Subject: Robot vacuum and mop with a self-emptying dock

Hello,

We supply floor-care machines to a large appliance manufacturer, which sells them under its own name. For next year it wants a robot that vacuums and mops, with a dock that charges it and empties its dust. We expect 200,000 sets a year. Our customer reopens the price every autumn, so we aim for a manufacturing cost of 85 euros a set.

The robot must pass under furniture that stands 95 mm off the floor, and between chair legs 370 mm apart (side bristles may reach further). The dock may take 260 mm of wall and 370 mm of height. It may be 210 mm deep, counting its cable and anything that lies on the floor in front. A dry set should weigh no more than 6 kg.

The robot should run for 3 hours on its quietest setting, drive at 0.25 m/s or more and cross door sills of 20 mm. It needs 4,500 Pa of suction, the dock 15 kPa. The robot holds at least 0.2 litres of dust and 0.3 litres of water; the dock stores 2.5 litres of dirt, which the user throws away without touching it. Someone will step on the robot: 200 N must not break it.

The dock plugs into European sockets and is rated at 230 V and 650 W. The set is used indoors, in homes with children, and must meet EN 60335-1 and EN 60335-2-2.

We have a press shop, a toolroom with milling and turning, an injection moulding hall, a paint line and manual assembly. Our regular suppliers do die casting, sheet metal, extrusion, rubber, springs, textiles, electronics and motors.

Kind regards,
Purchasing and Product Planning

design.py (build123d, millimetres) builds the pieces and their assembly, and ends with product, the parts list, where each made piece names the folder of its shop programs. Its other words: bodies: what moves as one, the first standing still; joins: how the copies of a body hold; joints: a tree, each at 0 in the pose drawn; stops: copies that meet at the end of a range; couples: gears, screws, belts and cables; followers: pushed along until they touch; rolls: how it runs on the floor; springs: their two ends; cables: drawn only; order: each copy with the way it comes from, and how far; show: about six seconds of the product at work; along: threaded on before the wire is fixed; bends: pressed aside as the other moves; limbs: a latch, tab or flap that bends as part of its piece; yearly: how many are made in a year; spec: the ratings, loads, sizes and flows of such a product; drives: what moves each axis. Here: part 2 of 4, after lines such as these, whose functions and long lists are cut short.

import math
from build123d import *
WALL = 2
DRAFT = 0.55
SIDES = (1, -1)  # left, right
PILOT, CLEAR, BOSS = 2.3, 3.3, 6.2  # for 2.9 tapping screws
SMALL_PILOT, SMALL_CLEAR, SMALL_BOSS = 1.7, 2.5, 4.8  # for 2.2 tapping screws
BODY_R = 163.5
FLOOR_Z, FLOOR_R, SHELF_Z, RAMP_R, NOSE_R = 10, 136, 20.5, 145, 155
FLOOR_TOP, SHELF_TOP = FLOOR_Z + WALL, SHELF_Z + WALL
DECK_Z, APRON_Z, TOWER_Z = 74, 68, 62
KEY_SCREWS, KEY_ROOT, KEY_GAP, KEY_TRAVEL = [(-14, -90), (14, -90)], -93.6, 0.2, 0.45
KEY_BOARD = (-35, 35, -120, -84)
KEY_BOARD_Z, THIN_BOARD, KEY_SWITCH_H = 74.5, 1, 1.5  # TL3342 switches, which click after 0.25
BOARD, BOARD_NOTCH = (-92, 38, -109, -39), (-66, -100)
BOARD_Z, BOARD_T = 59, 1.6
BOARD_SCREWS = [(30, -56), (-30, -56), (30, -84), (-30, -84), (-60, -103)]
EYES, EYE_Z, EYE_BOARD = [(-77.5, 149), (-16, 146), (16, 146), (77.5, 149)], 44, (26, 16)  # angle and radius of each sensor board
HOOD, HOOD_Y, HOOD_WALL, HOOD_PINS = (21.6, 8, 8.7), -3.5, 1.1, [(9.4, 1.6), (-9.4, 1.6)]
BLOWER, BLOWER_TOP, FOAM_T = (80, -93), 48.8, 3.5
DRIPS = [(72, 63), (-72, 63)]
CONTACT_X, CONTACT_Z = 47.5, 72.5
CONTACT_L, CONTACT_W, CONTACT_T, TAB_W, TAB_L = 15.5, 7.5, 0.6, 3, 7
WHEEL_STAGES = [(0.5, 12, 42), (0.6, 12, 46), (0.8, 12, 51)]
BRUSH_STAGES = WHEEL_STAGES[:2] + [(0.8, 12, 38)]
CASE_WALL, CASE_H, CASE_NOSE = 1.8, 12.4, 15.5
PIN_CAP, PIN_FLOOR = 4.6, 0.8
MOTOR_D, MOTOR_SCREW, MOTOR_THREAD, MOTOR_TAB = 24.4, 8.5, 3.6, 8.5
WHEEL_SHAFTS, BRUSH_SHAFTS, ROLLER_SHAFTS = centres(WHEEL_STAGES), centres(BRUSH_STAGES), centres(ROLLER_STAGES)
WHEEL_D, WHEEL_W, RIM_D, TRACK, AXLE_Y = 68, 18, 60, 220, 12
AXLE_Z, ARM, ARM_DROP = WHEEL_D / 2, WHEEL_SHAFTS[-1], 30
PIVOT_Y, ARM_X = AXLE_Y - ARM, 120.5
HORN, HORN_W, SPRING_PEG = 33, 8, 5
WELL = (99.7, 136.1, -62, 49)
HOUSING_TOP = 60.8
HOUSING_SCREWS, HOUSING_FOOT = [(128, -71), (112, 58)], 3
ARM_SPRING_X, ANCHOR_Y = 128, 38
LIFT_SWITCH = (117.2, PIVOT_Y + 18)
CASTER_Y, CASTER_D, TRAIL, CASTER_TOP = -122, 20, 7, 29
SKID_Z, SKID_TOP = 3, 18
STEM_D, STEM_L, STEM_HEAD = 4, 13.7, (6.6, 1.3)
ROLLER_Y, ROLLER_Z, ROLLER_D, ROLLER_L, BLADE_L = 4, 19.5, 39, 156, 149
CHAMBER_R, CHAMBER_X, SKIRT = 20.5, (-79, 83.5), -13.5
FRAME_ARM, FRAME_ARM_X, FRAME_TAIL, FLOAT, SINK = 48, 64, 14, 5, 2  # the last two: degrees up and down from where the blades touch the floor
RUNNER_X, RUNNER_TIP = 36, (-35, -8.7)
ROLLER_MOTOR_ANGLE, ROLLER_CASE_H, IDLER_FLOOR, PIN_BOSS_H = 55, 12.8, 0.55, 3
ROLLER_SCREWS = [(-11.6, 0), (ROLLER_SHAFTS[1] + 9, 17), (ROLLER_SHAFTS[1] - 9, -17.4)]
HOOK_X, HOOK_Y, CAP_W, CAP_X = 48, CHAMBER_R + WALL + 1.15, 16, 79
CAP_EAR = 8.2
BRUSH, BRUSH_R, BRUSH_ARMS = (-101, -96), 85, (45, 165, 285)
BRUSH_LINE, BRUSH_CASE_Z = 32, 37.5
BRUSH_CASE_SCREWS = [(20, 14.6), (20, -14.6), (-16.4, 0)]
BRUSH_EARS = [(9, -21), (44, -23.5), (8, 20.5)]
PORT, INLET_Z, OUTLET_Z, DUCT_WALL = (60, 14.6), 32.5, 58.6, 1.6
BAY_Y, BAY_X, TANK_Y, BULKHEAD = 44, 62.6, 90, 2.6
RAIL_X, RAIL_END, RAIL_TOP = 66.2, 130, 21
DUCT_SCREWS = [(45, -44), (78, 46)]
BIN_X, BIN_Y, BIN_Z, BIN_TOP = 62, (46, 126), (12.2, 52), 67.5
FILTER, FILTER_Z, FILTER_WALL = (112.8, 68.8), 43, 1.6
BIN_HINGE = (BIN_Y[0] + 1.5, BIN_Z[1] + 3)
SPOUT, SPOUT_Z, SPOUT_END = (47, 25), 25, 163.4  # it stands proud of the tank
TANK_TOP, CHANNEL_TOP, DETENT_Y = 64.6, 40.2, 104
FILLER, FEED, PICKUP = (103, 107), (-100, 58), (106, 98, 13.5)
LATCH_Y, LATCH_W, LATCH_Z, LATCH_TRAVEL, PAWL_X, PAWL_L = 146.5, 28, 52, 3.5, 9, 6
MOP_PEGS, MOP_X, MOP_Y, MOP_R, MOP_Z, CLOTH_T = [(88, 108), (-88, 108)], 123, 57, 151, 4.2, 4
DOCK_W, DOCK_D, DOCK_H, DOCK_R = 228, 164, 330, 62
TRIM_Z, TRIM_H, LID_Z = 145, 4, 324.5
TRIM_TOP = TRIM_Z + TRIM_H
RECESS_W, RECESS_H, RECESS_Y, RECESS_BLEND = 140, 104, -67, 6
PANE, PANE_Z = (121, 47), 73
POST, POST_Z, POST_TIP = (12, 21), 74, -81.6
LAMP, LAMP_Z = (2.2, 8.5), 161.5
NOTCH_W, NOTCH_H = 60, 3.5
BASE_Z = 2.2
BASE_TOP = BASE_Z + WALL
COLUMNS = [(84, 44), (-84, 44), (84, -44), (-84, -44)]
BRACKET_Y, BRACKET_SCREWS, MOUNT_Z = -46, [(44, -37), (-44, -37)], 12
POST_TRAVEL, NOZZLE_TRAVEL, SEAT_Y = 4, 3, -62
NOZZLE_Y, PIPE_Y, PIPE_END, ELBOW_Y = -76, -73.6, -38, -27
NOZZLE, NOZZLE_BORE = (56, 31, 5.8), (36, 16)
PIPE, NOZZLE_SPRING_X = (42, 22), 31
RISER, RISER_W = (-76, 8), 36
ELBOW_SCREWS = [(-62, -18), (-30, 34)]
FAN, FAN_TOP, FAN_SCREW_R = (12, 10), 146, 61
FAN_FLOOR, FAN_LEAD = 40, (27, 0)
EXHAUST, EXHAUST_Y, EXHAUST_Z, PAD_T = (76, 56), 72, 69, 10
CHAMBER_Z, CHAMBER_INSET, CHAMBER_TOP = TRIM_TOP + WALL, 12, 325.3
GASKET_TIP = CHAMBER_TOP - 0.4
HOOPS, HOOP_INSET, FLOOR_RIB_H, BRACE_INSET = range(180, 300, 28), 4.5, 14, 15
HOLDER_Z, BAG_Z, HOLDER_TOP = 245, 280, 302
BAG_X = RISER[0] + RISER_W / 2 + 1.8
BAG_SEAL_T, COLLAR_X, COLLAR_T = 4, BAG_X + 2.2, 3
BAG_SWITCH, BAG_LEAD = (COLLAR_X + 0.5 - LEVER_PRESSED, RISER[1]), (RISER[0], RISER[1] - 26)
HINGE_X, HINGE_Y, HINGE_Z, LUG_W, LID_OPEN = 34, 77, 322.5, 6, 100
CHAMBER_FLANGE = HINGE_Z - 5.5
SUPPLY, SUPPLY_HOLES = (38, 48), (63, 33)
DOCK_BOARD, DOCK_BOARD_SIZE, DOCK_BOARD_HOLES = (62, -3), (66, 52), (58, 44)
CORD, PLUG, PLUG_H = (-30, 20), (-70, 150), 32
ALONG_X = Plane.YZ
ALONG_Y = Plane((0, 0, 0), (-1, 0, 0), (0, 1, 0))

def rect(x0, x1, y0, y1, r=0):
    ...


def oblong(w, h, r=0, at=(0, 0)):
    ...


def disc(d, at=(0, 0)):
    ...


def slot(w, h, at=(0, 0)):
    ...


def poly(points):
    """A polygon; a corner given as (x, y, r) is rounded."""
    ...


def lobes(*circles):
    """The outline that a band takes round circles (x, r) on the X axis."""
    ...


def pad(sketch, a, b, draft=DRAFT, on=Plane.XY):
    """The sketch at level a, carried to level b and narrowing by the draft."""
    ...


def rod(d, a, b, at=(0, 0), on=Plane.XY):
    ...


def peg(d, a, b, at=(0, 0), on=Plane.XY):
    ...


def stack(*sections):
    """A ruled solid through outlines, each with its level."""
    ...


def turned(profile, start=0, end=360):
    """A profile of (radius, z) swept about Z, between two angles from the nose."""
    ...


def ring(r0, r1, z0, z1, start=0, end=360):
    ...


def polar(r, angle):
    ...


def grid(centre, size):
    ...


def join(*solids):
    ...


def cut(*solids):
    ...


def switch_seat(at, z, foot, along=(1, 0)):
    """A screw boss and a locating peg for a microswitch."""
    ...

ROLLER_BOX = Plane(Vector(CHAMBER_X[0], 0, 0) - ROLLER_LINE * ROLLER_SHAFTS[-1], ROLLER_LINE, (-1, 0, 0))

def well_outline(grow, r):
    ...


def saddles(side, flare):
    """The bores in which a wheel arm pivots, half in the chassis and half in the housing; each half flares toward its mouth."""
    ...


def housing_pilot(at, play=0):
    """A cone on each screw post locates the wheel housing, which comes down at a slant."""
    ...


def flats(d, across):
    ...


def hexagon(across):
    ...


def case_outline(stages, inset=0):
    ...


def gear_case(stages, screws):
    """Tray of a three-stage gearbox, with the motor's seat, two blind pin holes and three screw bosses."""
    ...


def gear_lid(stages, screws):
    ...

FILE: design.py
def make_left_housing():
    """Closes the wheel well and the arm's pivot. The ends of its slot stop the horn, and a rib over the gear case takes a push from above."""
    lean = math.radians(ARM_DROP / 2)
    reach = (HOUSING_TOP - AXLE_Z) * math.tan(lean) + HORN_W / 2 / math.cos(lean)
    axle = Plane((0, AXLE_Y, AXLE_Z), (0, 1, 0), (1, 0, 0))
    hood = lambda r, x0, x1: (axle * turned([(0, x0), (r, x0 + 0.7), (r, x1 - 0.7), (0, x1)])) & pad(rect(90, 130, -40, 60), HOUSING_TOP - 3 + (r > 36) * 2, 80, 0)
    with BuildPart() as p:
        join(pad(well_outline(2.3, 5), AXLE_Z, HOUSING_TOP), hood(37.5, WELL[0] - 2.2, ARM_X + 2.4))
        for x, y in HOUSING_SCREWS:  # each foot has two gussets up to the roof, for the 200 N of someone who steps on the robot
            way, foot = math.copysign(1, y), AXLE_Z + HOUSING_FOOT
            gusset = poly([(y - 8 * way, foot - 1), (y + 3.5 * way, foot - 1), (y + 3.5 * way, foot + 1), (y - 7 * way, HOUSING_TOP - 0.5), (y - 8 * way, HOUSING_TOP - 0.5)])
            join(pad(rect(x - 5.6, x + 5.6, y - 8 * way, y + 4.6 * way, 1), AXLE_Z, foot, 0))
            join(*(pad(gusset, x - 6, x + 6, 0, ALONG_X) & pad(oblong(1.8, 24, 0, (x + u * 4.6, y)), foot - 1, HOUSING_TOP) for u in SIDES))
        cut(pad(well_outline(0.1, 2.5), AXLE_Z, HOUSING_TOP - 1.8), hood(35.7, WELL[0] - 0.1, ARM_X + 0.5))
        cut(*saddles(1, ARM_DROP / 2 + 1), *(rod(CLEAR, AXLE_Z, AXLE_Z + HOUSING_FOOT, at) + housing_pilot(at, 0.05) for at in HOUSING_SCREWS))
        cut(pad(rect(ARM_X - 0.4, ARM_X + 3.4, PIVOT_Y - reach, PIVOT_Y + reach) + rect(ARM_X, ARM_X + 12.4, PIVOT_Y - reach + 0.9, PIVOT_Y - reach + 7.7), HOUSING_TOP - 3, HOUSING_TOP, 0))
        join(peg(SPRING_PEG, HOUSING_TOP - 1, 71, (ARM_SPRING_X, ANCHOR_Y)))
        join(pad(rect(ARM_SPRING_X, WELL[1] + 1, AXLE_Y - 1, AXLE_Y + 1), HOUSING_TOP - 1, AXLE_Z + case_outline(WHEEL_STAGES).bounding_box().max.Y + 0.03))
        switch_seat(LIFT_SWITCH, HOUSING_TOP, HOUSING_TOP - 6)
    return p.part


def make_right_housing():
    with BuildPart() as p:
        add(make_left_housing().mirror(Plane.YZ))
    return p.part


# Caster

def axle_holes():
    return [rod(2.46, s * 5, s * 22, (TRAIL, CASTER_D / 2), ALONG_X) for s in SIDES]


def make_caster_fork():
    """Its skirt stays behind the nose's ramp. Cheeks and a rib carry that ramp on down as skids, so that a sill meets the roller 3 above the floor, at 45 degrees."""
    skid = poly([(-20, 22), (-20, SKID_TOP), (-1, SKID_Z), (TRAIL + 1, SKID_Z), (TRAIL + 5.5, 7), (TRAIL + 5.5, 22)])
    plans = [rect(s * 6.3, s * 9, -21, TRAIL + 5.5) for s in SIDES] + [rect(-1, 1, -21, TRAIL - CASTER_D / 2 - 0.8)]
    with BuildPart() as p:
        join(turned([(0, 23), (20, 23, 3), (20.05, SKID_TOP), (18.35, SKID_TOP), (18.3, 21, 1.2), (0, 21)]), peg(8.4, 22, CASTER_TOP))
        join(*(pad(skid, -10, 10, 0, ALONG_X) & pad(plan, 22, 0) & peg(38.6, 21.5, 0) for plan in plans))
        cut(rod(STEM_D - 0.08, 22, CASTER_TOP), *axle_holes())
    return p.part


def make_caster_roller():
    r = CASTER_D / 2
    with BuildPart() as p:
        half = [(1.35, 6), (3, 6), (3.1, 1), (r - 2.6, 1), (r - 2.8, 5.8), (r - 1.2, 5.8), (r - 0.3, 3)]
        join(turned(half + [(r, 0)] + [(x, -z) for x, z in half[::-1]]))
    return p.part


def make_caster_stem():
    """Headed pin: it turns in the chassis, and its knurled tip is pressed into the fork."""
    with BuildPart() as p:
        join(turned([(0, 0), (STEM_D / 2 - 0.3, 0), (STEM_D / 2, 0.3), (STEM_D / 2, STEM_L), (STEM_HEAD[0] / 2, STEM_L), (STEM_HEAD[0] / 2, STEM_L + STEM_HEAD[1], 0.3), (0, STEM_L + STEM_HEAD[1])]))
    return p.part


# Main roller; the frame and its cover are built about the roller's axis

def roller_case_outline(inset=0):
    return lobes((0, 13 - inset), (ROLLER_SHAFTS[1], 19.2 - inset), (ROLLER_SHAFTS[2], 15.1 - inset))


def roller_case_plan():
    return roller_case_outline() + [disc(SMALL_BOSS + 0.4, at) for at in ROLLER_SCREWS]


def tunnel(r, x0, x1, lean):
    """An arch about the roller's axis on two skirts, with drafted ends."""
    arch = (disc(2 * r) & rect(-r - 1, r + 1, 0, r + 1)) + poly([(-r, 0), (r, 0), (r + lean, SKIRT), (-r - lean, SKIRT)])
    return pad(arch, x0 - 1, x1 + 1, 0, ALONG_X) & pad(rect(x0, x1, -40, 40), SKIRT, 30)


def throat_bore(end):
    return pad(oblong(PORT[0] - 2 * DUCT_WALL, PORT[1] - 2 * DUCT_WALL, 1, (0, INLET_Z - ROLLER_Z)), end, 0, DRAFT, ALONG_Y)


def make_roller_frame():
    x0, x1 = CHAMBER_X
    outer, end = CHAMBER_R + WALL, 27
    with BuildPart() as p:
        join(tunnel(outer, x0 - 1.6, x1 + WALL, -0.15))
        join(pad(rect(x1, x1 + 11, -CAP_W / 2 - 2.3, CAP_W / 2 + 2.3), SKIRT, CAP_W / 2 + 2.2))  # channel for the end cap
        join(pad(oblong(*PORT, 1, (0, INLET_Z - ROLLER_Z)), end, 4, -DRAFT, ALONG_Y))
        for s in SIDES:  # pivot arms, trunnions, and ledges for the cover's hooks
            arm, rib = (rect(s * FRAME_ARM_X - 1.5, s * FRAME_ARM_X + 1.5, -FRAME_ARM - tail, -CHAMBER_R) for tail in (FRAME_TAIL, 4))
            join(pad(arm, 0, -5), pad(rib, 0, 3.5), rod(6, s * FRAME_ARM_X, s * (FRAME_ARM_X + 7), (-FRAME_ARM, 0), ALONG_X))
            join(*(pad(oblong(12, 2, 0, (s * HOOK_X, u * outer)), -2, 0, 0) for u in SIDES))
        cut(tunnel(CHAMBER_R, x0, x1, 0.15), pad(rect(x1 - 2, x1 + 9.2, -CAP_W / 2 - 0.25, CAP_W / 2 + 0.25), SKIRT, CAP_W / 2 + 0.05), throat_bore(end))
        # Gear case
        join(pad(roller_case_plan(), 0, ROLLER_CASE_H, DRAFT, ROLLER_BOX))
        cut(pad(roller_case_outline(CASE_WALL) - [disc(SMALL_BOSS, at) for at in ROLLER_SCREWS], ROLLER_CASE_H, WALL, DRAFT, ROLLER_BOX))
        cut(*roller_plate_holes(), *(peg(SMALL_PILOT + 0.06, ROLLER_CASE_H, 5, at, ROLLER_BOX) for at in ROLLER_SCREWS))
    return p.part


def roller_plate_holes():
    """For the motor, its screws and the roller's hub; the idler's pin stands in a blind hole."""
    through = [(10.1, (0, 0)), (2.8, (0, 8)), (2.8, (0, -8)), (12.3, (ROLLER_SHAFTS[2], 0))]
    return [rod(d, -0.5, 3, at, ROLLER_BOX) for d, at in through] + [rod(1.97, IDLER_FLOOR, 3, (ROLLER_SHAFTS[1], 0), ROLLER_BOX)]


def make_roller_lid():
    top = ROLLER_CASE_H + CASE_WALL
    with BuildPart() as p:
        join(pad(roller_case_plan(), ROLLER_CASE_H, top, 0), *(peg(PIN_CAP, top, top + PIN_FLOOR, (x, 0)) for x in ROLLER_SHAFTS[1:]))
        join(peg(4.2, ROLLER_CASE_H, ROLLER_CASE_H - PIN_BOSS_H, (ROLLER_SHAFTS[2], 0)))  # the roller gear's pin has no other seat
        cut(rod(2.04, 0, top, (ROLLER_SHAFTS[1], 0)), rod(1.97, 0, top, (ROLLER_SHAFTS[2], 0)), *(rod(SMALL_CLEAR, 0, top, at) for at in ROLLER_SCREWS))
    return p.part


def trunnion_bore():
    return rod(6.3, -4, 4, (0, 0), ALONG_X)


def make_pivot_cap():
    """Closes a trunnion of the roller frame; built about the trunnion."""
    with BuildPart() as p:
        join(pad(rect(-2, 2, -5.5, 6), 0, 2, 0), rod(10.2, -2, 2, (0, 0), ALONG_X) & pad(oblong(6, 12), 0, 6, 0), rod(BOSS, 0, 2, (0, CAP_EAR)))
        cut(trunnion_bore(), rod(CLEAR, 0, 3, (0, CAP_EAR)))
    return p.part


def hook_windows():
    """The room under each barb, down through the cover."""
    profile = [(HOOK_Y + 0.15, SKIRT - 3), (HOOK_Y + 0.15, SKIRT), (HOOK_Y, -0.05), (HOOK_Y - 0.75, 0.7), (HOOK_Y - 1.4, 0.7), (HOOK_Y - 2, SKIRT - 3)]
    return [pad(poly([(u * y, z) for y, z in profile]), s * HOOK_X - 4, s * HOOK_X + 4, 0, ALONG_X) for s in SIDES for u in SIDES]


def runner_slope():
    return [RUNNER_TIP, (-24, SKIRT - 2)]


def make_roller_cover():
    """Snaps under the frame on four hooks, whose 45 degree barbs let go to a firm pull; it holds the end cap in and guards the roller."""
    x0, x1 = CHAMBER_X
    with BuildPart() as p:
        join(pad(poly([(-26.5, SKIRT), (26.5, SKIRT), (25.5, SKIRT - 2), (-24, SKIRT - 2)]), x0 + 0.5, x1 + 11, 0, ALONG_X))
        cut(pad(oblong(BLADE_L + 1.4, 30, 2), SKIRT - 3, SKIRT + 1, 0))
        join(pad(rect(CAP_X + 4.6, CAP_X + 6.6, -7, 7), SKIRT, -CAP_W / 2 + 0.03), pad(rect(CAP_X + 8.3, CAP_X + 10.3, -7, 7), SKIRT, 4))
        runner = poly(runner_slope() + [(-23, SKIRT - 2), (-23, RUNNER_TIP[1] + 1), (RUNNER_TIP[0], RUNNER_TIP[1] + 1)])
        join(*(pad(runner, -80, 80, 0, ALONG_X) & pad(oblong(1.8, 80, 0, (s * RUNNER_X, 0)), SKIRT - 2, 0) for s in SIDES))  # two runners lift the frame over a sill
        profile = [(HOOK_Y + 0.15, SKIRT), (HOOK_Y, -0.05), (HOOK_Y - 0.75, 0.7), (HOOK_Y - 0.75, 1.1), (HOOK_Y + 0.4, 3.3), (HOOK_Y + 1.3, 3.3), (HOOK_Y + 1.8, SKIRT)]
        join(*(pad(poly([(u * y, z) for y, z in profile]), -80, 80, 0, ALONG_X) & pad(oblong(8, 80, 0, (s * HOOK_X, 0)), SKIRT, 5) for s in SIDES for u in SIDES))
        cut(*hook_windows())
    return p.part


def make_roller_lip():
    """Rubber strip behind the roller that stops thrown grit."""
    with BuildPart() as p:
        join(pad(oblong(150, 5), 0, 3, 0))
    return p.part


CORE_PROFILE = [(10, -ROLLER_L / 2), (11.5, ROLLER_L / 2)]


def make_roller_core():
    """Along Z, driven end first."""
    (r0, z0), (r1, z1) = CORE_PROFILE
    with BuildPart() as p:
        join(turned([(0, z0), (r0, z0), (r1, z1), (r1 - 2, z1), (r0 - 2, z0 + 2), (0, z0 + 2)]), pad(hexagon(7), z0, z0 - 4.4))
        cut(peg(3.6, z0 + 2, z0 - 2.8))
    return p.part


def make_roller_blades():
    (r0, z0), (r1, z1) = CORE_PROFILE
    star = (disc(25.6) + [Rot(0, 0, 60 * k) * poly([(11, -1.1), (ROLLER_D / 2 - 0.02, -0.6), (ROLLER_D / 2 - 0.02, 0.6), (11, 1.1)]) for k in range(6)]).face()
    with BuildPart() as p:
        half = Solid.extrude_linear_with_rotation(star, (0, 0, 0), (0, 0, BLADE_L / 2), 40)
        join(half, half.mirror(Plane.XY))
        cut(turned([(0, z0), (r0, z0), (r1, z1), (0, z1)]))
    return p.part


def make_roller_plug():
    """Pressed into the core's open end; its stub carries a 685 bearing."""
    r = CORE_PROFILE[1][0] - 2
    with BuildPart() as p:
        join(turned([(0, -1.2), (r - 1.8, -1.2), (r - 1.7, -6), (r - 0.3, -6), (r - 0.03, -5.5), (r + 0.02, 0), (r + 2, 0), (r + 2, 0.8), (3.3, 0.8), (3.3, 1.5), (2.51, 1.5), (2.51, 6.2), (2.2, 6.6), (0, 6.6)]))
        cut(rod(2, -2, 5))
    return p.part


def make_end_cap():
    with BuildPart() as p:
        join(pad(oblong(CAP_W, CAP_W, 1.5), 0, 8))
        cut(turned([(0, 0), (5.9, 0), (5.48, 0.5), (5.48, 5.5), (4.5, 5.5), (4.5, 6.4), (0, 6.4)]))  # seat of a 685 bearing
    return p.part


# Side brush

def make_brush_case():
    with BuildPart() as p:
        gear_case(BRUSH_STAGES, BRUSH_CASE_SCREWS)
        join(peg(4.3, CASE_WALL, 6, (BRUSH_SHAFTS[-1], 0)))
    return p.part


def make_brush_lid():
    top, out = CASE_H + CASE_WALL, (BRUSH_SHAFTS[-1], 0)
    with BuildPart() as p:
        join(*(pad(slot(8, 14, (x, y - math.copysign(3, y))), CASE_H, top, 0) for x, y in BRUSH_EARS), peg(12, top, BRUSH_CASE_Z - FLOOR_Z, out))
        gear_lid(BRUSH_STAGES, BRUSH_CASE_SCREWS)
        cut(*(rod(CLEAR, 0, top, at) for at in BRUSH_EARS), peg(8.15, CASE_H, 30, out))
    return p.part


def make_brush_hub():
    with BuildPart() as p:
        join(turned([(0, 4.4), (12, 4.4), (12, 6.2), (5.3, 6.2), (5.2, 9.4), (0, 9.4)]))
        join(*(pad(Rot(0, 0, a) * rect(4, 18, -3.2, 3.2), 4.4, 8.2) for a in BRUSH_ARMS))
        cut(*(pad(Rot(0, 0, a) * rect(6.4, 28, -2.05, 2.05), 6.2, 9, 0) for a in BRUSH_ARMS))
        cut(pad(Rot(0, 0, BRUSH_LINE) * flats(6.8, 5.2), 9.4, 6.2), rod(SMALL_CLEAR, 0, 9))
    return p.part


def make_tuft():
    """A fan of nylon bristles that droops to the floor from a sleeve."""
    root, bend, sleeve = 6.5, 29, 40
    with BuildPart() as p:
        side = poly([(root, 6.2), (bend, 6.2, 20), (64, 1.2, 60), (BRUSH_R + 1, 0), (BRUSH_R + 1, 0.8), (64, 2.2, 60), (bend, 7.7, 20), (root, 7.7)])
        join(pad(side, -15, 15, 0, Plane.XZ))
        plan = poly([(root, -2), (sleeve + 6, -2, 40), (BRUSH_R + 2, -11), (BRUSH_R + 2, 11), (sleeve + 6, 2, 40), (root, 2)]) & disc(2 * BRUSH_R)
        add(pad(plan, 0, 9, 0), mode=Mode.INTERSECT)
        join(pad(poly([(18.2, 5.8), (bend, 5.8), (sleeve, 4.2), (sleeve, 6.4), (bend, 8.1), (18.2, 8.1)]), -2.4, 2.4, 0, Plane.XZ))
    return p.part


# Air path of the robot

def duct_plan(inset):
    """From the bin's outlet across to the blower's inlet."""
    w, (x, y), r, mouth = PORT[0] / 2 - inset, BLOWER, 21 - inset, 36 if inset else 31
    return poly([(-w, mouth), (-w, -18 + inset, 20 - inset), (x - 31 + inset, -18 + inset, 10 + inset), (x - r, y - r, r - 3), (x + r - 3, y - r, r - 3), (x + 10 - inset, 23 - inset, 30 - inset), (w, 23 - inset, 1 + inset), (w, mouth)])


def make_air_duct():
    z0, z1 = OUTLET_Z - PORT[1] / 2, OUTLET_Z + PORT[1] / 2 - DUCT_WALL
    with BuildPart() as p:
        join(pad(duct_plan(0), z0, z1))
        join(pad(slot(14, 8, (DUCT_SCREWS[0][0] + 3, DUCT_SCREWS[0][1])), z0, z0 + WALL, 0), pad(poly([(46, 20), (60, 20), (DUCT_SCREWS[1][0] + 8, DUCT_SCREWS[1][1] + 1, 3), (DUCT_SCREWS[1][0] - 2, DUCT_SCREWS[1][1] + 7, 3)]), z0, z0 + WALL, 0))
        cut(pad(duct_plan(DUCT_WALL), z1, z0 + DUCT_WALL), rod(28, z0, z1, BLOWER), *(rod(CLEAR, z0, z1, at) for at in DUCT_SCREWS))
    return p.part


def make_air_duct_top():
    top = OUTLET_Z + PORT[1] / 2
    with BuildPart() as p:
        join(pad(duct_plan(0), top - DUCT_WALL, top, 0), pad((duct_plan(DUCT_WALL + 0.1) - duct_plan(DUCT_WALL + 1.2)) & duct_plan(0), top - DUCT_WALL, top - DUCT_WALL - 1, 0))
        join(pad(oblong(1.2, 24, 0, BLOWER), top, DECK_Z - 0.1, 0.5))  # bears on the deck, to keep the blower's seal tight
    return p.part


def make_sleeve():
    """Soft sleeve from the bin's outlet to the air duct, along Z."""
    with BuildPart() as p:
        join(pad(oblong(PORT[0] + 2, PORT[1] + 2, 1.5), -17, 0, 0))
        cut(pad(oblong(PORT[0] - 0.6, PORT[1] - 0.5, 0.6), -17, 0, 0))
    return p.part


def bellows_skin(t):
    fold = [(-0.15, -15), (-0.15, -9.6 - t), (5.5, -8.6 - t), (5.5, -4.2 + t), (1, -3.2 + t), (1, 0)]
    return stack(*((oblong(PORT[0] + 2 * (grow + t), PORT[1] + 2 * (grow + t), 1 + grow + t), z) for grow, z in fold))


def make_bellows():
    """From the roller frame's throat to the bulkhead, along Z: a cuff, a deep fold and a flange, 35 Shore A. The frame's whole float shears it with 3.5 N."""
    with BuildPart() as p:
        join(bellows_skin(0.85), pad(oblong(PORT[0] + 8, PORT[1] + 8, 5), -1, 0, 0))
        cut(bellows_skin(0))
    return p.part


def make_port_gasket():
    """Foam round both ports; the latched bin squeezes it by 30 %."""
    pitch = OUTLET_Z - INLET_Z
    with BuildPart() as p:
        join(pad(oblong(PORT[0] + 12, PORT[1] + pitch + 10, 4), 0, FOAM_T, 0))
        cut(*(pad(oblong(*PORT, 2, (0, s * pitch / 2)), 0, FOAM_T, 0) for s in SIDES))
    return p.part


def make_blower_seal():
    with BuildPart() as p:
        join(ring(14, 19.5, 0, FOAM_T))
    return p.part


def make_blower_mount():
    with BuildPart() as p:
        join(turned([(8, 0), (18.95, 0), (19.1, 10), (19.1, 13), (16.6, 13), (16.6, 2.5), (8, 2.5)]))
    return p.part


# Bin

def make_bin():
    (y0, y1), (z0, z1) = BIN_Y, BIN_Z
    with BuildPart() as p:
        join(pad(rect(-BIN_X, BIN_X, y0, y1, 3), z1, z0))
        join(pad(oblong(*SPOUT, 4, (0, SPOUT_Z + 0.3)), y1 - 1, SPOUT_END, DRAFT, ALONG_Y))
        for s in SIDES:  # hinge ears, and the round beads that catch in the tank, where the wall can give
            join(pad(slot(6, 9, (BIN_HINGE[0] + 1.5, BIN_HINGE[1] - 1)) + disc(5.4, BIN_HINGE), s * (BIN_X - 1.8), s * BIN_X, 0, ALONG_X) & pad(rect(-70, 70, 40, 60), z1, 60, 0))
            join(peg(2.6, z1, z1 - 14, (s * (BIN_X - 0.6), DETENT_Y)))
        cut(pad(rect(-BIN_X + 1.8, BIN_X - 1.8, y0 + 1.8, y1 - 1.8, 1.2), z1, z0 + 1.8))
        ledges = [oblong(6.4, 1.5, 0, (s * (BIN_X - 4.2), y)) for s in SIDES for y in (y0 + 12, y1 - 40, y1 - 12)] + [oblong(1.5, 6.4, 0, (s * 36, y)) for s in SIDES for y in (y0 + 4.2, y1 - 4.2)]
        join(*(pad(ledge, z0 + 1, FILTER_Z, 0.5) for ledge in ledges))  # they carry the filter's frame on all four sides, against the dock's suction
        cut(*bin_ports())
    return p.part


def bin_ports():
    """Inlet, spout and hinge holes."""
    (y0, y1) = BIN_Y
    return [pad(oblong(PORT[0] - 6, PORT[1] - 3.6, 2, (0, INLET_Z)), y0 - 1, y0 + 2.2, 0, ALONG_Y),
            pad(oblong(SPOUT[0] - 3.6, SPOUT[1] - 3.6, 2, (0, SPOUT_Z + 0.3)), SPOUT_END, y1, DRAFT, ALONG_Y),
            pad(oblong(38, 14, 1, (0, SPOUT_Z - 0.7)), y1 - 2.2, y1 + 1, 0, ALONG_Y),
            *(rod(2.15, s * (BIN_X - 1.9), s * (BIN_X + 1), BIN_HINGE, ALONG_X) for s in SIDES)]


def bin_lid_holes():
    """Room for its heel, the outlet, and the hinge holes."""
    y0, z0 = BIN_Y[0], BIN_Z[1]
    return [pad(poly([(y0 - 1, z0 - 1), (y0 + 3, z0 - 1), (y0 + 3, z0), (y0 + 1.5, z0 + 0.45), (y0 - 1, z0 + 0.45)]), -BIN_X, BIN_X, 0, ALONG_X),
            pad(oblong(PORT[0] - 6, PORT[1] - 5, 2, (0, OUTLET_Z + 0.6)), y0 - 1, y0 + 2.2, 0, ALONG_Y),
            *(rod(1.97, s * (BIN_X - 6), s * (BIN_X + 1), BIN_HINGE, ALONG_X) for s in SIDES)]


def make_bin_lid():
    (y0, y1), z0 = BIN_Y, BIN_Z[1]
    hood = BIN_X - 2.1
    with BuildPart() as p:
        join(pad(rect(-hood, hood, y0, y1, 3), z0, BIN_TOP), pad(rect(-BIN_X, BIN_X, y0 + 9, y1, 3), z0, z0 + 1.8, 0))
        cut(pad(rect(-hood + 1.8, hood - 1.8, y0 + 1.8, y1 - 1.8, 1.2), z0, BIN_TOP - 1.8))
        join(*(pad(rect(s * (hood - 5), s * (hood - 1), y0 + 1, y0 + 4.4), BIN_TOP - 1, z0) for s in SIDES))
        join(*(pad(oblong(4, 1.2, 0, (s * (hood - 3), y1 - 12)), BIN_TOP - 1, z0 + 0.1) for s in SIDES))  # they hold the filter down
        cut(*bin_lid_holes())
    return p.part


def flap(w, h):
    with BuildPart() as p:
        join(pad(oblong(w, h, 1.5), 0, 1, 0))
    return p.part


def make_inlet_flap():
    return flap(PORT[0] - 2, PORT[1] + 2)


def make_spout_flap():
    return flap(41, 19)


# Tank and mop

def tank_plan(inset=0, notch=True):
    plan = disc(2 * (BODY_R - inset)) & rect(-170, 170, TANK_Y + 0.4 + inset, 170)
    plan = plan & oblong(2 * (134.5 - 1.6 * inset), 400)
    return plan - rect(-BIN_X - 0.3 - inset, BIN_X + 0.3 + inset, 60, BIN_Y[1] + 0.3 + inset, 3 + inset) if notch else plan


def feed_bore():
    return rod(2.6, TANK_Y - 6, TANK_Y + 2.8, (-FEED[0], FEED[1]), ALONG_Y)


def tank_openings():
    """The bin's seat, and the window in which a finger finds the latch."""
    return [pad(rect(-BIN_X - 0.3, BIN_X + 0.3, 70, BIN_Y[1] + 0.3, 3), TANK_TOP, FLOOR_TOP), pad(rect(-11, 11, 158, 170), TANK_TOP, LATCH_Z - 6)]


def make_tank():
    t, w = 1.8, SPOUT[0] / 2 + 0.7
    heel = lambda d: turned([(152 - d, FLOOR_Z + 2 * d), (152 - d, 0), (175, 0), (175, 31 + 2 * d)])
    with BuildPart() as p:
        join(pad(tank_plan(0, False), TANK_TOP, FLOOR_Z))
        water = pad(tank_plan(t), TANK_TOP, FLOOR_Z + t) - heel(0.7) - pad(rect(-w - t, w + t, 120, 170), FLOOR_Z, CHANNEL_TOP)
        water -= [pad(rect(-LATCH_W / 2 - 0.3 - t, LATCH_W / 2 + 0.3 + t, LATCH_Y - 0.3 - t, 170), CHANNEL_TOP - 1, TANK_TOP + 1), *(peg(11.6, FLOOR_Z, FLOOR_Z + 8, at) for at in MOP_PEGS)]
        tunnel_of = lambda s, grow: pad(rect(s * (RAIL_X - 1.7 - 2 * grow), s * (RAIL_X + 1.7 + grow), TANK_Y - 5, RAIL_END + 0.5 + grow), FLOOR_Z, RAIL_TOP + 0.03 + grow)
        cut(water - [tunnel_of(s, t) for s in SIDES], heel(0), *(tunnel_of(s, 0) for s in SIDES))  # a tunnel for each rail
        cut(*tank_openings())
        cut(*(pad(disc(2.3, (s * (BIN_X - 0.6), DETENT_Y)), FLOOR_TOP + 2, TANK_TOP, -DRAFT) for s in SIDES))
        cut(pad(rect(-w, w, BIN_Y[1] - 3, 170), FLOOR_Z, CHANNEL_TOP - t))  # the spout's channel
        cut(pad(rect(-LATCH_W / 2 - 0.3, LATCH_W / 2 + 0.3, LATCH_Y - 0.3, 160.9), TANK_TOP, CHANNEL_TOP))
        join(peg(3.6, CHANNEL_TOP - 1, CHANNEL_TOP + 3, (0, LATCH_Y + 8)))
        cut(*(peg(8, FLOOR_Z, FLOOR_Z + 6.2, at) for at in MOP_PEGS))
        join(peg(5, TANK_Y + 1, TANK_Y - 5, (-FEED[0], FEED[1]), ALONG_Y))
        cut(feed_bore())
    return p.part


def make_tank_top():
    top = TANK_TOP + 1.8
    with BuildPart() as p:
        join(pad(tank_plan(), TANK_TOP, top, 0), ring(BODY_R - 1.6, BODY_R, top, APRON_Z - 0.3, 125.5, 234.5))
        join(*(pad(oblong(60, 1.1, 0, (s * 97, TANK_Y + 2.9)), TANK_TOP, TANK_TOP - 1.2, 0) for s in SIDES), pad(oblong(100, 1.1, 0, (0, BIN_Y[1] + 2.8)), TANK_TOP, TANK_TOP - 1.2, 0))
        cut(rod(20, 60, 70, FILLER), *(pad(rect(s * PAWL_X - 1.3, s * PAWL_X + 1.3, LATCH_Y + 0.1, LATCH_Y + PAWL_L + 0.45), 60, 70, 0) for s in SIDES))
    return p.part


def make_filler_plug():
    """Its pinhole lets air into the tank as the pump draws water."""
    with BuildPart() as p:
        join(turned([(0.4, 1.2), (12.5, 1.2), (12.5, 0), (10.35, 0), (10.35, -3), (9.5, -4), (8, -4), (8, 0), (0.4, 0)]), pad(slot(16, 8, (-13, 0)), 0, 1.2, 0))
    return p.part


def make_tank_latch():
    """A finger presses its shelf down, and its two pawls drop under the frame's catch; their 33 degree ramps duck by themselves on the way in."""
    w, foot, rear = LATCH_W / 2, CHANNEL_TOP + LATCH_TRAVEL, 160.6
    with BuildPart() as p:
        sides = rect(-w, w, LATCH_Y, rear) - rect(-w + 1.8, w - 1.8, LATCH_Y + 2.4, rear + 1)
        join(pad(sides, LATCH_Z, TANK_TOP), pad(sides, LATCH_Z, foot), pad(rect(-w + 1, w - 1, LATCH_Y + 1, rear) + rect(-10.5, 10.5, 158, 162.5), LATCH_Z - 2, LATCH_Z, 0))
        pawl = poly([(LATCH_Y + y, z) for y, z in ((0.2, LATCH_Z - 1), (PAWL_L + 0.2, LATCH_Z - 1), (PAWL_L, APRON_Z + 2.8), (PAWL_L - 0.7, APRON_Z + 2.8), (0.25, APRON_Z - 0.5))])
        join(*(pad(pawl, -w, w, 0, ALONG_X) & pad(oblong(2.1, 30, 0, (s * PAWL_X, LATCH_Y)), LATCH_Z - 1, DECK_Z) for s in SIDES))
        join(peg(3.6, LATCH_Z - 1, LATCH_Z - 4.5, (0, LATCH_Y + 8)))
    return p.part


def make_feed_socket():
    """Snaps into the bulkhead, seals on the tank's spigot, and ends in a nipple for the pump's hose; along Z, mouth at the top."""
    with BuildPart() as p:
        join(turned([(0.8, -11), (1.6, -11), (1.6, -7.4), (3.8, -6.6), (3.8, -3), (5.6, -3), (5.6, -1.9), (4.5, -1.9), (4.5, -0.2), (5.2, -0.2), (4.8, 0.55), (2.9, 0.55), (2.2, -0.6), (2.2, -5.2), (0.8, -5.8)]))
    return p.part


def mop_plan(grow=0):
    return disc(2 * (MOP_R + grow)) & rect(-MOP_X - grow, MOP_X + grow, MOP_Y - grow, 170, 8)

def make_mop_plate():
    top = MOP_Z + 1.8
    with BuildPart() as p:
        join(pad(mop_plan(), MOP_Z, top, 0))
        join(*(pad(rect(x - 0.6, x + 0.6, MOP_Y + 12, y), top, FLOOR_Z) for s in SIDES for x, y in ((s * 35, 136), (s * 72, 126), (s * 104, 104))))
        cut(pad(rect(-MOP_X, MOP_X, MOP_Y, TANK_Y + 1), FLOOR_Z - 0.3, FLOOR_Z, 0))  # the ribs bear on the tank, and clear the chassis
        for at in MOP_PEGS:
            join(turned([(0, top), (5, top), (4.95, FLOOR_Z), (3.02, FLOOR_Z), (2.97, FLOOR_Z + 4.8), (2.4, FLOOR_Z + 5.6), (0, FLOOR_Z + 5.6)]).moved(Pos(*at)))
        cut(*(peg(6.4, MOP_Z, FLOOR_Z - 1.8, at) + peg(3, MOP_Z, FLOOR_Z + 4, at) for at in MOP_PEGS), *(rod(8, 0, top, at) for at in DRIPS))
    return p.part


def make_mop_grip():
    """Soft liner of a socket under the tank; it grips the mop plate's peg."""
    with BuildPart() as p:
        join(turned([(3.2, 0), (3.98, 0), (3.92, 6.2), (2.85, 6.2), (2.8, 0.8)]))
    return p.part


def make_hook_tape():
    """Self-adhesive hook sheet under the whole plate, so that no edge of the cloth is loose."""
    with BuildPart() as p:
        join(pad(mop_plan(), 0, 1, 0))
        cut(*(rod(6, 0, 1, at) for at in DRIPS))
    return p.part


def make_mop_cloth():
    """0.8 thicker than the room under the hook sheet: the weight that the wheels' springs don't carry presses it on the floor."""
    with BuildPart() as p:
        join(pad(mop_plan(1), 0, CLOTH_T, 0))
    return p.part


# Dock

def dock_plan(inset=0):
    return oblong(DOCK_W - 2 * inset, DOCK_D - 2 * inset, DOCK_R - inset)


def recess(back=0):
    """The scoop in the dock's front: a flat that flares out through the wall."""
    flat = ALONG_Y.offset(RECESS_Y + back) * rect(-RECESS_W / 2, RECESS_W / 2, -90, RECESS_H, 15)
    mouth = ALONG_Y.offset(RECESS_Y + back - 20) * rect(-RECESS_W / 2 - 72, RECESS_W / 2 + 72, -130, RECESS_H + 40, 62)
    return Solid.make_loft([flat.wire(), mouth.wire()], ruled=True)


def rear_holes():
    """Exhaust slots, and the hole for the cord's bushing, 10 x 9"""
    holes = [slot(3, EXHAUST[1] - 14, (5.4 * (i - 5.5) - FAN[0], EXHAUST_Z)) for i in range(12)] + [flats(10, 9).moved(Pos(-CORD[0], CORD[1]))]
    return [pad(hole, 76, 84, 0, ALONG_Y) for hole in holes]


def front_holes():
    """Behind the pane, and for the nozzle and the posts."""
    front = [oblong(64, 30, 4, (0, PANE_Z)), oblong(PIPE[0] + 0.6, PIPE[1] + 0.6, 2.6, (0, SPOUT_Z)), *(slot(POST[0] + 0.6, POST[1] + 0.6, (s * CONTACT_X, POST_Z)) for s in SIDES)]
    return [pad(s, -70, -62, 0, ALONG_Y) for s in front]


def make_lower_shell():
    bulge = recess(2.6).rotate(Axis((0, RECESS_Y, RECESS_H), (1, 0, 0)), 0.55)
    with BuildPart() as p:
        join(pad(dock_plan(), 1.2, TRIM_Z, 0))
        cut(recess())
        flare = [edge for face in p.faces().filter_by(GeomType.BSPLINE) for edge in face.edges()]
        fillet([edge for edge in flare if flare.count(edge) == 1 and edge.center().Z > 2], RECESS_BLEND)
        cut(pad(dock_plan(1.9), TRIM_Z, BASE_TOP + WALL) - bulge)
        cut(pad(dock_plan(7) & rect(-120, 120, RECESS_Y + 7, 90), 0, 10, 0), pad(dock_plan(2.4) & rect(-120, 120, RECESS_Y + 2.4, 90), 0, BASE_TOP, 0))
        cut(pad(oblong(PANE[0] + 0.3, PANE[1] + 0.3, 8.1, (0, PANE_Z)), -70, RECESS_Y + 1.5, 0, ALONG_Y))
        cut(*front_holes(), *rear_holes())
    return p.part


def make_pane():
    with BuildPart() as p:
        join(pad(oblong(*PANE, 8), 0, 1.5, 0))
        cut(*(pad(slot(POST[0] + 0.4, POST[1] + 0.4, (s * CONTACT_X, POST_Z - PANE_Z)), 0, 2, 0) for s in SIDES))
    return p.part


def make_base():
    boards = grid(SUPPLY, SUPPLY_HOLES) + grid(DOCK_BOARD, DOCK_BOARD_HOLES)
    rim = lambda d: dock_plan(d) & rect(-120, 120, RECESS_Y + d, 90)
    with BuildPart() as p:
        join(pad(rim(2.7), BASE_Z, BASE_TOP, 0), pad(rim(7.25) - rim(8.45), BASE_TOP, BASE_TOP + 3, 0))
        join(*(pad(disc(15.6, at), TRIM_Z + WALL, BASE_TOP, -DRAFT) for at in COLUMNS))
        join(*(peg(BOSS, BASE_TOP, MOUNT_Z, at) for at in boards + BRACKET_SCREWS), *(peg(BOSS, BASE_TOP, SPOUT_Z - PIPE[1] / 2, at) for at in ELBOW_SCREWS))
        join(*(pad(oblong(1.2, 30, 0, (x, RISER[1])), BASE_TOP, SPOUT_Z - PIPE[1] / 2) for x in (RISER[0], 0)))
        cut(*(pad(disc(12, at), TRIM_Z, 0, -DRAFT) for at in COLUMNS))
        join(*(peg(BOSS, TRIM_Z + 1, TRIM_Z - 6, at) for at in COLUMNS))
        cut(*(rod(PILOT, TRIM_Z - 7, TRIM_Z + 3, at) for at in COLUMNS), *(rod(PILOT, BASE_TOP - 0.7, 15, at) for at in boards + BRACKET_SCREWS + ELBOW_SCREWS))
    return p.part


def flange_opening(inset):
    return dock_plan(inset) - [rect(x - math.copysign(8, x), math.copysign(130, x), y - math.copysign(8, y), math.copysign(100, y), 7) for x, y in COLUMNS]


def make_trim_band():
    with BuildPart() as p:
        join(pad(dock_plan(), TRIM_Z, TRIM_TOP, 0), pad(dock_plan(2.1), TRIM_Z, TRIM_Z - 2, 0))
        cut(pad(dock_plan(3.4), TRIM_Z - 2, TRIM_Z + WALL), pad(flange_opening(9), TRIM_Z, TRIM_TOP, 0), *(rod(CLEAR, TRIM_Z, TRIM_TOP, at) for at in COLUMNS))
    return p.part


def lamp_hole():
    return pad(slot(*LAMP, (0, LAMP_Z)), -84, -77, 0, ALONG_Y)


def make_upper_shell():
    top = LID_Z - 0.3
    with BuildPart() as p:
        join(pad(dock_plan(), TRIM_TOP, top, 0))
        cut(pad(dock_plan(1.7), top, CHAMBER_Z), pad(flange_opening(9), TRIM_Z, CHAMBER_Z, 0), *(rod(CLEAR, TRIM_Z, CHAMBER_Z, at) for at in COLUMNS))
        w = NOTCH_W / 2
        cut(pad(poly([(-w - 2, top + 1), (-w + 5, top - NOTCH_H, 8), (w - 5, top - NOTCH_H, 8), (w + 2, top + 1)]), -84, -79, 0, ALONG_Y))  # finger notch
        cut(pad(rect(-90, 90, HINGE_Y - 2, 90), top, HINGE_Z - 9.6, 0))  # room for the lid's heel
        cut(lamp_hole())
    return p.part


def make_light_guide():
    """Along Z, face first; a 3 mm lamp is glued into its back."""
    with BuildPart() as p:
        join(pad(slot(LAMP[0] - 0.1, LAMP[1] - 0.1), 0, 3.3, 0), pad(slot(6, 11), 3.3, 4.5, 0), peg(5.6, 4.5, 8.2))
        cut(rod(3.1, 4.5, 9))
    return p.part


def square(w, at=RISER):
    return oblong(w, w, w / 2 - 8, at)


def fan_screws():
    return [(FAN[0] + x, FAN[1] + y) for x, y in (polar(FAN_SCREW_R, 45 + 90 * k) for k in range(4))]


def hinge_holes(d, reach):
    return [rod(d, s * (HINGE_X - 1), s * (HINGE_X + reach), (HINGE_Y, HINGE_Z), ALONG_X) for s in SIDES]


def hoop(z):
    """A rib round the bag chamber; five of them carry its walls under 17 kPa."""
    return stack(*((dock_plan(inset), z + dz) for inset, dz in ((CHAMBER_INSET + 2, -1), (HOOP_INSET, -0.7), (HOOP_INSET, 0.7), (CHAMBER_INSET + 2, 1))))


def make_bag_chamber():
    floor, flange = CHAMBER_Z + WALL, CHAMBER_FLANGE
    with BuildPart() as p:
        join(pad(dock_plan(CHAMBER_INSET), flange, CHAMBER_Z), pad(dock_plan(CHAMBER_INSET), flange, CHAMBER_TOP), *map(hoop, HOOPS))
        join(pad(dock_plan(2) & rect(-120, 120, -90, HINGE_Y - 2.5), flange, flange + WALL, 0), pad(dock_plan(CHAMBER_INSET - 1.5), flange + WALL, CHAMBER_TOP))
        for s in SIDES:  # hinge lugs; their backs stop the lid
            stop = 5 * math.cos(math.radians(LID_OPEN)) + 5.5 * math.sin(math.radians(LID_OPEN))
            lug = rect(69, HINGE_Y + stop, flange - 3, HINGE_Z - 3) + rect(HINGE_Y - 3, HINGE_Y + 3, flange, HINGE_Z) + disc(6, (HINGE_Y, HINGE_Z))
            join(pad(lug, s * HINGE_X, s * (HINGE_X + LUG_W), 0, ALONG_X))
        cut(*hinge_holes(2.47, LUG_W + 1), pad(dock_plan(CHAMBER_INSET + 2.4), CHAMBER_TOP, floor))
        for s in SIDES:  # ribs that keep the bag off the walls, and run out toward the top
            ribs = [Pos(0, 0, floor - 1) * poly([(x - 1.7, s * 67.2), (x + 1.7, s * 67.2), (x + 0.45, s * 62.6), (x - 0.45, s * 62.6)]).face() for x in (-36, -12, 12, 36)]
            join(*(Solid.extrude(rib, (0, s * 5.7, 148)) & pad(dock_plan(CHAMBER_INSET + 0.8), flange, CHAMBER_Z) for rib in ribs))
        # Floor ribs from wall to wall, through the fan's four screws
        (x0, y0), _, (x1, y1), _ = fan_screws()
        beams = [oblong(1.7, DOCK_D, 0, (x, 0)) for x in (x0, x1)] + [oblong(DOCK_W, 1.7, 0, (0, y)) for y in (y0, y1)]
        join(*(pad(beam, floor - 1, floor + FLOOR_RIB_H, 0.5) & pad(dock_plan(CHAMBER_INSET + 0.8), flange, CHAMBER_Z) for beam in beams))
        # Riser tower, the seat of the fan's screen, and bosses for the fan housing
        join(pad(square(RISER_W + 1.6), floor - 1, HOLDER_Z + 10), peg(72, floor - 1, floor + 10, FAN), *(peg(BOSS, floor - 1, floor + 8, at) for at in fan_screws()))
        cut(pad(square(RISER_W - 2), CHAMBER_Z, HOLDER_Z + 10), peg(68.4, floor + 10, floor, FAN))
        cut(rod(34, CHAMBER_Z, floor, FAN))
        bars = [oblong(1.3, 2 * math.sqrt(35 ** 2 - x * x), 0, (FAN[0] + x, FAN[1])) for x in (5 * k - 12.5 for k in range(6))]
        join(*(pad(bar, CHAMBER_Z, floor + 3, 0) for bar in bars))  # they carry the foam, and their 3.7 gaps keep a child's finger from the fan
        cut(*(rod(PILOT, CHAMBER_Z, floor + 6.5, at) for at in fan_screws()), *(rod(CLEAR, CHAMBER_Z, floor, at) for at in COLUMNS))
        cut(rod(3, CHAMBER_Z, floor, BAG_LEAD))  # for the grommet of the bag switch's lead
    return p.part


def make_fan_screen():
    with BuildPart() as p:
        join(turned([(0, 6), (37.9, 6, 2), (38, 0), (36.2, 0), (36.15, 4.2), (0, 4.2)]))
        cut(*(pad(slot(3, 2 * math.sqrt(31 ** 2 - x * x), (x, 0)), 0, 7, 0) for x in range(-24, 25, 6)))
    return p.part


def make_fan_filter():
    with BuildPart() as p:
        join(rod(68, 0, 7))
    return p.part


def bag_port():
    return rod(28, BAG_X - 5, BAG_X + 7, (RISER[1], BAG_Z), ALONG_X)


def make_bag_holder():
    """Caps the riser tower and turns its air into the bag, whose collar slides down its rails; their lips press it on the foam ring."""
    face, lip = BAG_X, COLLAR_X + COLLAR_T
    with BuildPart() as p:
        join(pad(square(RISER_W + 3.6), HOLDER_Z, HOLDER_TOP))
        rails = rect(face - 2.6, face, -34, 34) + [rect(face - 1, lip + 2.4, s * 27, s * 34) for s in SIDES] - rect(COLLAR_X - 0.2, lip, -30.3, 30.3)
        join(pad(rails.moved(Pos(0, RISER[1])), HOLDER_Z, HOLDER_TOP, 0.5), pad(rect(face - 1, lip + 1, RISER[1] - 12, RISER[1] + 12), HOLDER_Z, HOLDER_Z + WALL, 0))
        cut(pad(square(RISER_W - 0.1), HOLDER_Z, HOLDER_TOP - WALL), bag_port())
        switch_seat(BAG_SWITCH, HOLDER_TOP, HOLDER_TOP - 6, (0, 1))
    return p.part


def make_bag_seal():
    """Foam ring round the port; the bag's collar squeezes it by 30 %."""
    with BuildPart() as p:
        join(ring(14, 20, 0, BAG_SEAL_T))
    return p.part


def lug_rooms():
    return [pad(rect(s * (HINGE_X - 0.4), s * (HINGE_X + LUG_W + 0.2), 78, 85), LID_Z, DOCK_H - WALL) for s in SIDES]


def make_lid():
    under = DOCK_H - WALL
    with BuildPart() as p:
        join(pad(dock_plan(), LID_Z, DOCK_H))
        fillet(p.faces().sort_by(Axis.Z)[-1].edges(), 0.8)
        cut(pad(dock_plan(WALL), LID_Z, under))
        across = 2 * BRACE_INSET + 1.4
        ribs = (dock_plan(BRACE_INSET) - dock_plan(BRACE_INSET + 1.4)) + [oblong(1.4, DOCK_D - across, 0, (x, 0)) for x in (-45, -15, 15, 45)] + [oblong(DOCK_W - across, 1.4, 0, (0, y)) for y in (-17, 17)]
        join(pad(ribs, under, under - 8, 0.5))  # they carry 425 N of suction, and brace the chamber's rim from inside
        leaf = rect(HINGE_Y - 3, HINGE_Y + 3, HINGE_Z, under) + disc(6, (HINGE_Y, HINGE_Z))
        join(*(pad(leaf, s * x, s * (x + 1.8), 0, ALONG_X) for s in SIDES for x in (HINGE_X + LUG_W + 0.2, HINGE_X + 2 * LUG_W - 1.8)))  # each hinge lug is two thin leaves
        cut(*hinge_holes(2.6, 2 * LUG_W + 1), *lug_rooms())
    return p.part


def make_lid_gasket():
    """Stretched round the lid's rib. Its lip lies on the chamber's rim with 0.3 N, so that the lid shuts by its weight; suction presses the lip tight and draws the lid on to the bead."""
    tip, bead = GASKET_TIP, CHAMBER_INSET + 1
    with BuildPart() as p:
        join(stack((dock_plan(bead - 2.4), tip), (dock_plan(bead), tip + 2.4)))
        cut(stack((dock_plan(bead - 1.6), tip), (dock_plan(bead + 0.4), tip + 2)))
        join(pad(dock_plan(bead), CHAMBER_TOP + 0.3, DOCK_H - WALL, 0))
        cut(pad(dock_plan(BRACE_INSET + 0.15), tip, DOCK_H, 0))
    return p.part


def fan_room():
    return turned([(0, CHAMBER_Z), (53.5, CHAMBER_Z), (53, 107), (41.7, 99), (41, FAN_FLOOR + WALL, 2), (0, FAN_FLOOR + WALL)])


def make_fan_housing():
    """Hangs under the bag chamber. Its duct leads the exhaust to the rear vents, and none of it over the boards. Built about the fan's axis."""
    z0, mouth, (w, h) = FAN_FLOOR, EXHAUST_Y - FAN[1], EXHAUST
    low = EXHAUST_Z - h / 2
    with BuildPart() as p:
        join(turned([(0, z0), (43, z0, 4), (43.7, 98), (55, 106), (55.5, CHAMBER_Z), (0, CHAMBER_Z)]), pad(oblong(w, h, 3, (0, EXHAUST_Z)), mouth, 0, -DRAFT, ALONG_Y))
        cut(fan_room(), pad(oblong(w - 2 * WALL, h - 2 * WALL, 1.5, (0, EXHAUST_Z)), mouth, 0, DRAFT, ALONG_Y))
        cut(pad(poly([(mouth + 1, low - 1), (mouth + 1, low + 1.8), (mouth - 4.6, low - 1)]), -w, w, 0, ALONG_X))  # this bevel rides down over the gasket
        join(turned([(16.1, z0 + 2), (18, z0 + 2), (17.9, z0 + 10), (16.2, z0 + 10)]))
        for k in range(4):
            turn = Rot(0, 0, 45 + 90 * k)
            join(pad(turn * (rect(54, FAN_SCREW_R, -5, 5) + disc(10, (FAN_SCREW_R, 0))), CHAMBER_Z - WALL, CHAMBER_Z, 0))
            cut(rod(CLEAR, 140, 160, polar(FAN_SCREW_R, 45 + 90 * k)))
        cut(rod(3.5, z0, z0 + 3, FAN_LEAD))  # the motor's cable fills it
    return p.part


def make_fan_ring():
    """Seals the fan's inlet to the chamber's floor and centres its cowl."""
    with BuildPart() as p:
        join(turned([(18, 5.8), (18, 0), (48.9, 0), (48.9, -10), (53.4, -10), (53.4, 2.5), (19.6, 2.5), (19.6, 5.8)]))
    return p.part


def make_fan_foot():
    with BuildPart() as p:
        join(turned([(5, 0), (16.15, 0), (16.25, 10), (12.7, 10), (12.7, 4), (5, 4)]))
    return p.part


def make_sound_pad():
    """Open-cell foam in the exhaust duct's mouth: it damps the noise and catches the motor's carbon dust."""
    with BuildPart() as p:
        join(pad(oblong(EXHAUST[0] - 3, EXHAUST[1] - 3, 2), 0, PAD_T, 0))
    return p.part


def make_exhaust_gasket():
    """Closed-cell frame round the rear vents. The duct squeezes it by a quarter; it keeps the pad in, and off the slots."""
    with BuildPart() as p:
        join(pad(oblong(EXHAUST[0] + 10, EXHAUST[1] + 10, 4) - oblong(EXHAUST[0] - 10, EXHAUST[1] - 10, 2), 0, PAD_T, 0))
    return p.part


def elbow_plan(inset):
    w, (x, y), mouth = PIPE[0] / 2 - inset, RISER, ELBOW_Y - 5 * bool(inset)
    return poly([(w, mouth), (w, y + w, 26 - inset), (x - w, y + w, 12 - inset), (x - w, y - w, 12 - inset), (-w, y - w, 4 + inset), (-w, mouth)])


def make_elbow():
    z0, z1 = SPOUT_Z - PIPE[1] / 2, SPOUT_Z + PIPE[1] / 2 - DUCT_WALL
    with BuildPart() as p:
        join(pad(elbow_plan(0), z0, z1), *(pad(slot(8, 14, (x, y - math.copysign(3, y))), z0, z0 + DUCT_WALL, 0) for x, y in ELBOW_SCREWS))
        cut(pad(elbow_plan(DUCT_WALL), z1, z0 + DUCT_WALL), *(rod(CLEAR, z0, z1, at) for at in ELBOW_SCREWS))
    return p.part


def make_elbow_top():
    top = SPOUT_Z + PIPE[1] / 2
    with BuildPart() as p:
        join(pad(elbow_plan(0), top - DUCT_WALL, top, 0), pad((elbow_plan(DUCT_WALL + 0.1) - elbow_plan(DUCT_WALL + 1.2)) & elbow_plan(0), top - DUCT_WALL, top - DUCT_WALL - 1, 0), pad(square(RISER_W + 3.6), top, top + 6))
        cut(pad(square(RISER_W + 0.1), top, top + 6, -DRAFT), pad(square(RISER_W - 3.2), top - 3, top, 0))
    return p.part


def make_riser():
    z0 = SPOUT_Z + PIPE[1] / 2
    with BuildPart() as p:
        join(pad(square(RISER_W, (0, 0)), 0, CHAMBER_Z + 8 - z0))
        cut(pad(square(RISER_W - 3.2, (0, 0)), 0, CHAMBER_Z + 8 - z0))
    return p.part


def make_riser_seal():
    """Foam collar under the bag chamber, which the riser is pushed through."""
    with BuildPart() as p:
        join(pad(square(RISER_W + 5, (0, 0)) - square(RISER_W - 4.8, (0, 0)), 0, 4, 0))
    return p.part


def bracket_spigots():
    return [(s * CONTACT_X, POST_Z) for s in SIDES] + [(s * NOZZLE_SPRING_X, SPOUT_Z) for s in SIDES]


def make_bracket():
    """Backs the springs of the contacts and the nozzle, and carries the beacon board."""
    with BuildPart() as p:
        join(pad(rect(-56, 56, MOUNT_Z, 88, 4) + rect(-56, 56, MOUNT_Z, 30), BRACKET_Y, BRACKET_Y + WALL, 0, ALONG_Y))
        for x, y in BRACKET_SCREWS:
            foot = rect(x - 8, x + 8, MOUNT_Z, MOUNT_Z + WALL) + rect(x + math.copysign(6.6, x), x + math.copysign(8, x), MOUNT_Z, MOUNT_Z + 40)
            join(pad(foot, BRACKET_Y + WALL, y + 5, 0.5, ALONG_Y))
            cut(pad(slot(CLEAR, 16, (x, y + 6.3)), 0, 20, 0))
        join(*(peg(4, BRACKET_Y, SEAT_Y + POST_TRAVEL, (s * CONTACT_X, POST_Z), ALONG_Y) for s in SIDES))
        join(*(peg(4, BRACKET_Y, SEAT_Y + NOZZLE_TRAVEL + 3, (s * NOZZLE_SPRING_X, SPOUT_Z), ALONG_Y) for s in SIDES))
        join(*(pad(oblong(3, 10, 0, (s * (EYE_BOARD[0] / 2 + 0.5), PANE_Z)), BRACKET_Y, BRACKET_Y - 10, DRAFT, ALONG_Y) for s in SIDES))
        cut(pad(oblong(EYE_BOARD[0] + 0.2, 20, 0, (0, PANE_Z)), BRACKET_Y - 8, BRACKET_Y - 11, 0, ALONG_Y))
        cut(pad(oblong(PIPE[0] + 0.6, PIPE[1] - 0.2 + 0.6, 2.6, (0, SPOUT_Z + 0.1)), BRACKET_Y - 1, BRACKET_Y + 3, 0, ALONG_Y))
        cut(*(rod(5, BRACKET_Y - 1, BRACKET_Y + 3, (x, POST_Z - 12), ALONG_Y) for x in (-CONTACT_X, 0, CONTACT_X)))
    return p.part


def make_contact_post():
    """Along Z from its tip; the flange stops it behind the shell, and the spring presses on its cross wall."""
    stop = SEAT_Y - WALL - POST_TIP
    with BuildPart() as p:
        join(pad(slot(*POST), stop, 0), pad(slot(POST[0] + 4, POST[1] + 4), stop, stop + WALL, 0))
        fillet(p.faces().sort_by(Axis.Z)[0].edges(), 0.9)
        cut(pad(slot(POST[0] - 3.6, POST[1] - 3.4), stop + WALL, 2), pad(oblong(TAB_W + 0.1, CONTACT_L + 4 * CONTACT_T + 0.1), 0, stop + WALL, -DRAFT))
        join(pad(oblong(POST[0] - 3, 2), 0, stop + WALL), peg(3.8, 0, stop + WALL))
    return p.part


def make_nozzle_pipe():
    """Along Z from its front; it floats on two springs."""
    stop, seat, end = SEAT_Y - 1.6 - PIPE_Y, SEAT_Y - PIPE_Y, PIPE_END - PIPE_Y
    with BuildPart() as p:
        join(pad(oblong(*PIPE, 2.4), stop, 0), pad(oblong(*PIPE, 2.4), stop, end), pad(slot(2 * NOZZLE_SPRING_X + 10, 10), stop, seat, 0))
        join(*(peg(4, seat, seat + 3, (s * NOZZLE_SPRING_X, 0)) for s in SIDES))
        cut(pad(oblong(PIPE[0] - 3.6, PIPE[1] - 3.6, 0.6), stop, 0, -DRAFT), pad(oblong(PIPE[0] - 3.6, PIPE[1] - 3.6, 0.6), stop, end, -DRAFT))
    return p.part


def make_nozzle():
    """Rubber cushion, along Z from its face. The rim of the bin's spout seals on it up to 4.5 off to either side, and 3 up or down."""
    with BuildPart() as p:
        join(pad(oblong(*NOZZLE[:2], 5), 0, NOZZLE[2], 2))
        cut(pad(oblong(PIPE[0] - 0.7, PIPE[1] - 0.7, 2), PIPE_Y - NOZZLE_Y, 8, 0), pad(oblong(*NOZZLE_BORE, 3), 0, 3, 0))
    return p.part


def make_coupling():
    with BuildPart() as p:
        join(pad(oblong(PIPE[0] + 1.9, PIPE[1] + 1.9, 1.6), 0, 18, 0))
        cut(pad(oblong(PIPE[0] - 0.1, PIPE[1] - 0.1, 0.6), 0, 18, 0))
    return p.part


# Bare circuit boards

def bare_board(outline, holes, thickness):
    with BuildPart() as p:
        join(pad(outline, 0, thickness, 0))
        if holes:
            cut(*(rod(d, 0, thickness, at) for d, at in holes))
    return p.part


def main_board_corners(inset=0):
    (x0, x1, y0, y1), (x, y) = (v + s * inset for v, s in zip(BOARD, SIDES * 2)), (v + inset for v in BOARD_NOTCH)
    return [(x0, y), (x, y), (x, y0), (x1, y0), (x1, y1), (x0, y1)]


def make_main_board():
    return bare_board(poly([(*at, 3) for at in main_board_corners()]), [(2.7, at) for at in BOARD_SCREWS], BOARD_T)


def make_key_board():
    return bare_board(rect(*KEY_BOARD, 3), [(2.7, at) for at in KEY_SCREWS], THIN_BOARD)


def make_sensor_board():
    return bare_board(oblong(*EYE_BOARD, 1), [(1.5, at) for at in HOOD_PINS], BOARD_T)


def make_beacon_board():
    return bare_board(oblong(*EYE_BOARD, 1), [(1.5, at) for at in HOOD_PINS], BOARD_T)


def make_encoder_board():
    return bare_board(disc(27) + rect(-9.5, 9.5, 0, 17, 1), [(3.2, (0, 0))] + [(2, (s * MOTOR_TAB, 0)) for s in SIDES], THIN_BOARD)


def make_dock_board():
    return bare_board(oblong(*DOCK_BOARD_SIZE, 3), [(3.2, at) for at in grid((0, 0), DOCK_BOARD_HOLES)], BOARD_T)


# Bought parts, to their outside sizes

def pan_screw(d, length, head, high, point):
    with BuildPart() as p:
        join(turned([(0, -length), (d * (0.1 if point else 0.38), -length), (d / 2, -length + d * (0.8 if point else 0.12)), (d / 2, 0), (head / 2, 0), (head / 2, high * 0.52), (head * 0.32, high), (0, high)]))
        cut(pad(oblong(head * 0.5, d * 0.22) + oblong(d * 0.22, head * 0.5), high * 0.4, high, 0))
    return p.part


def make_screw():
    return pan_screw(2.9, 9.5, 5.5, 2.4, True)


def make_switch_screw():
    return pan_screw(2, 10, 3.5, 1.3, False)


def make_long_screw():
    return pan_screw(2.9, 13, 5.5, 2.4, True)


def make_small_screw():
    return pan_screw(2.2, 6.5, 4.2, 1.8, True)


def make_motor_screw():
    return pan_screw(2, 4, 4, 1.6, False)
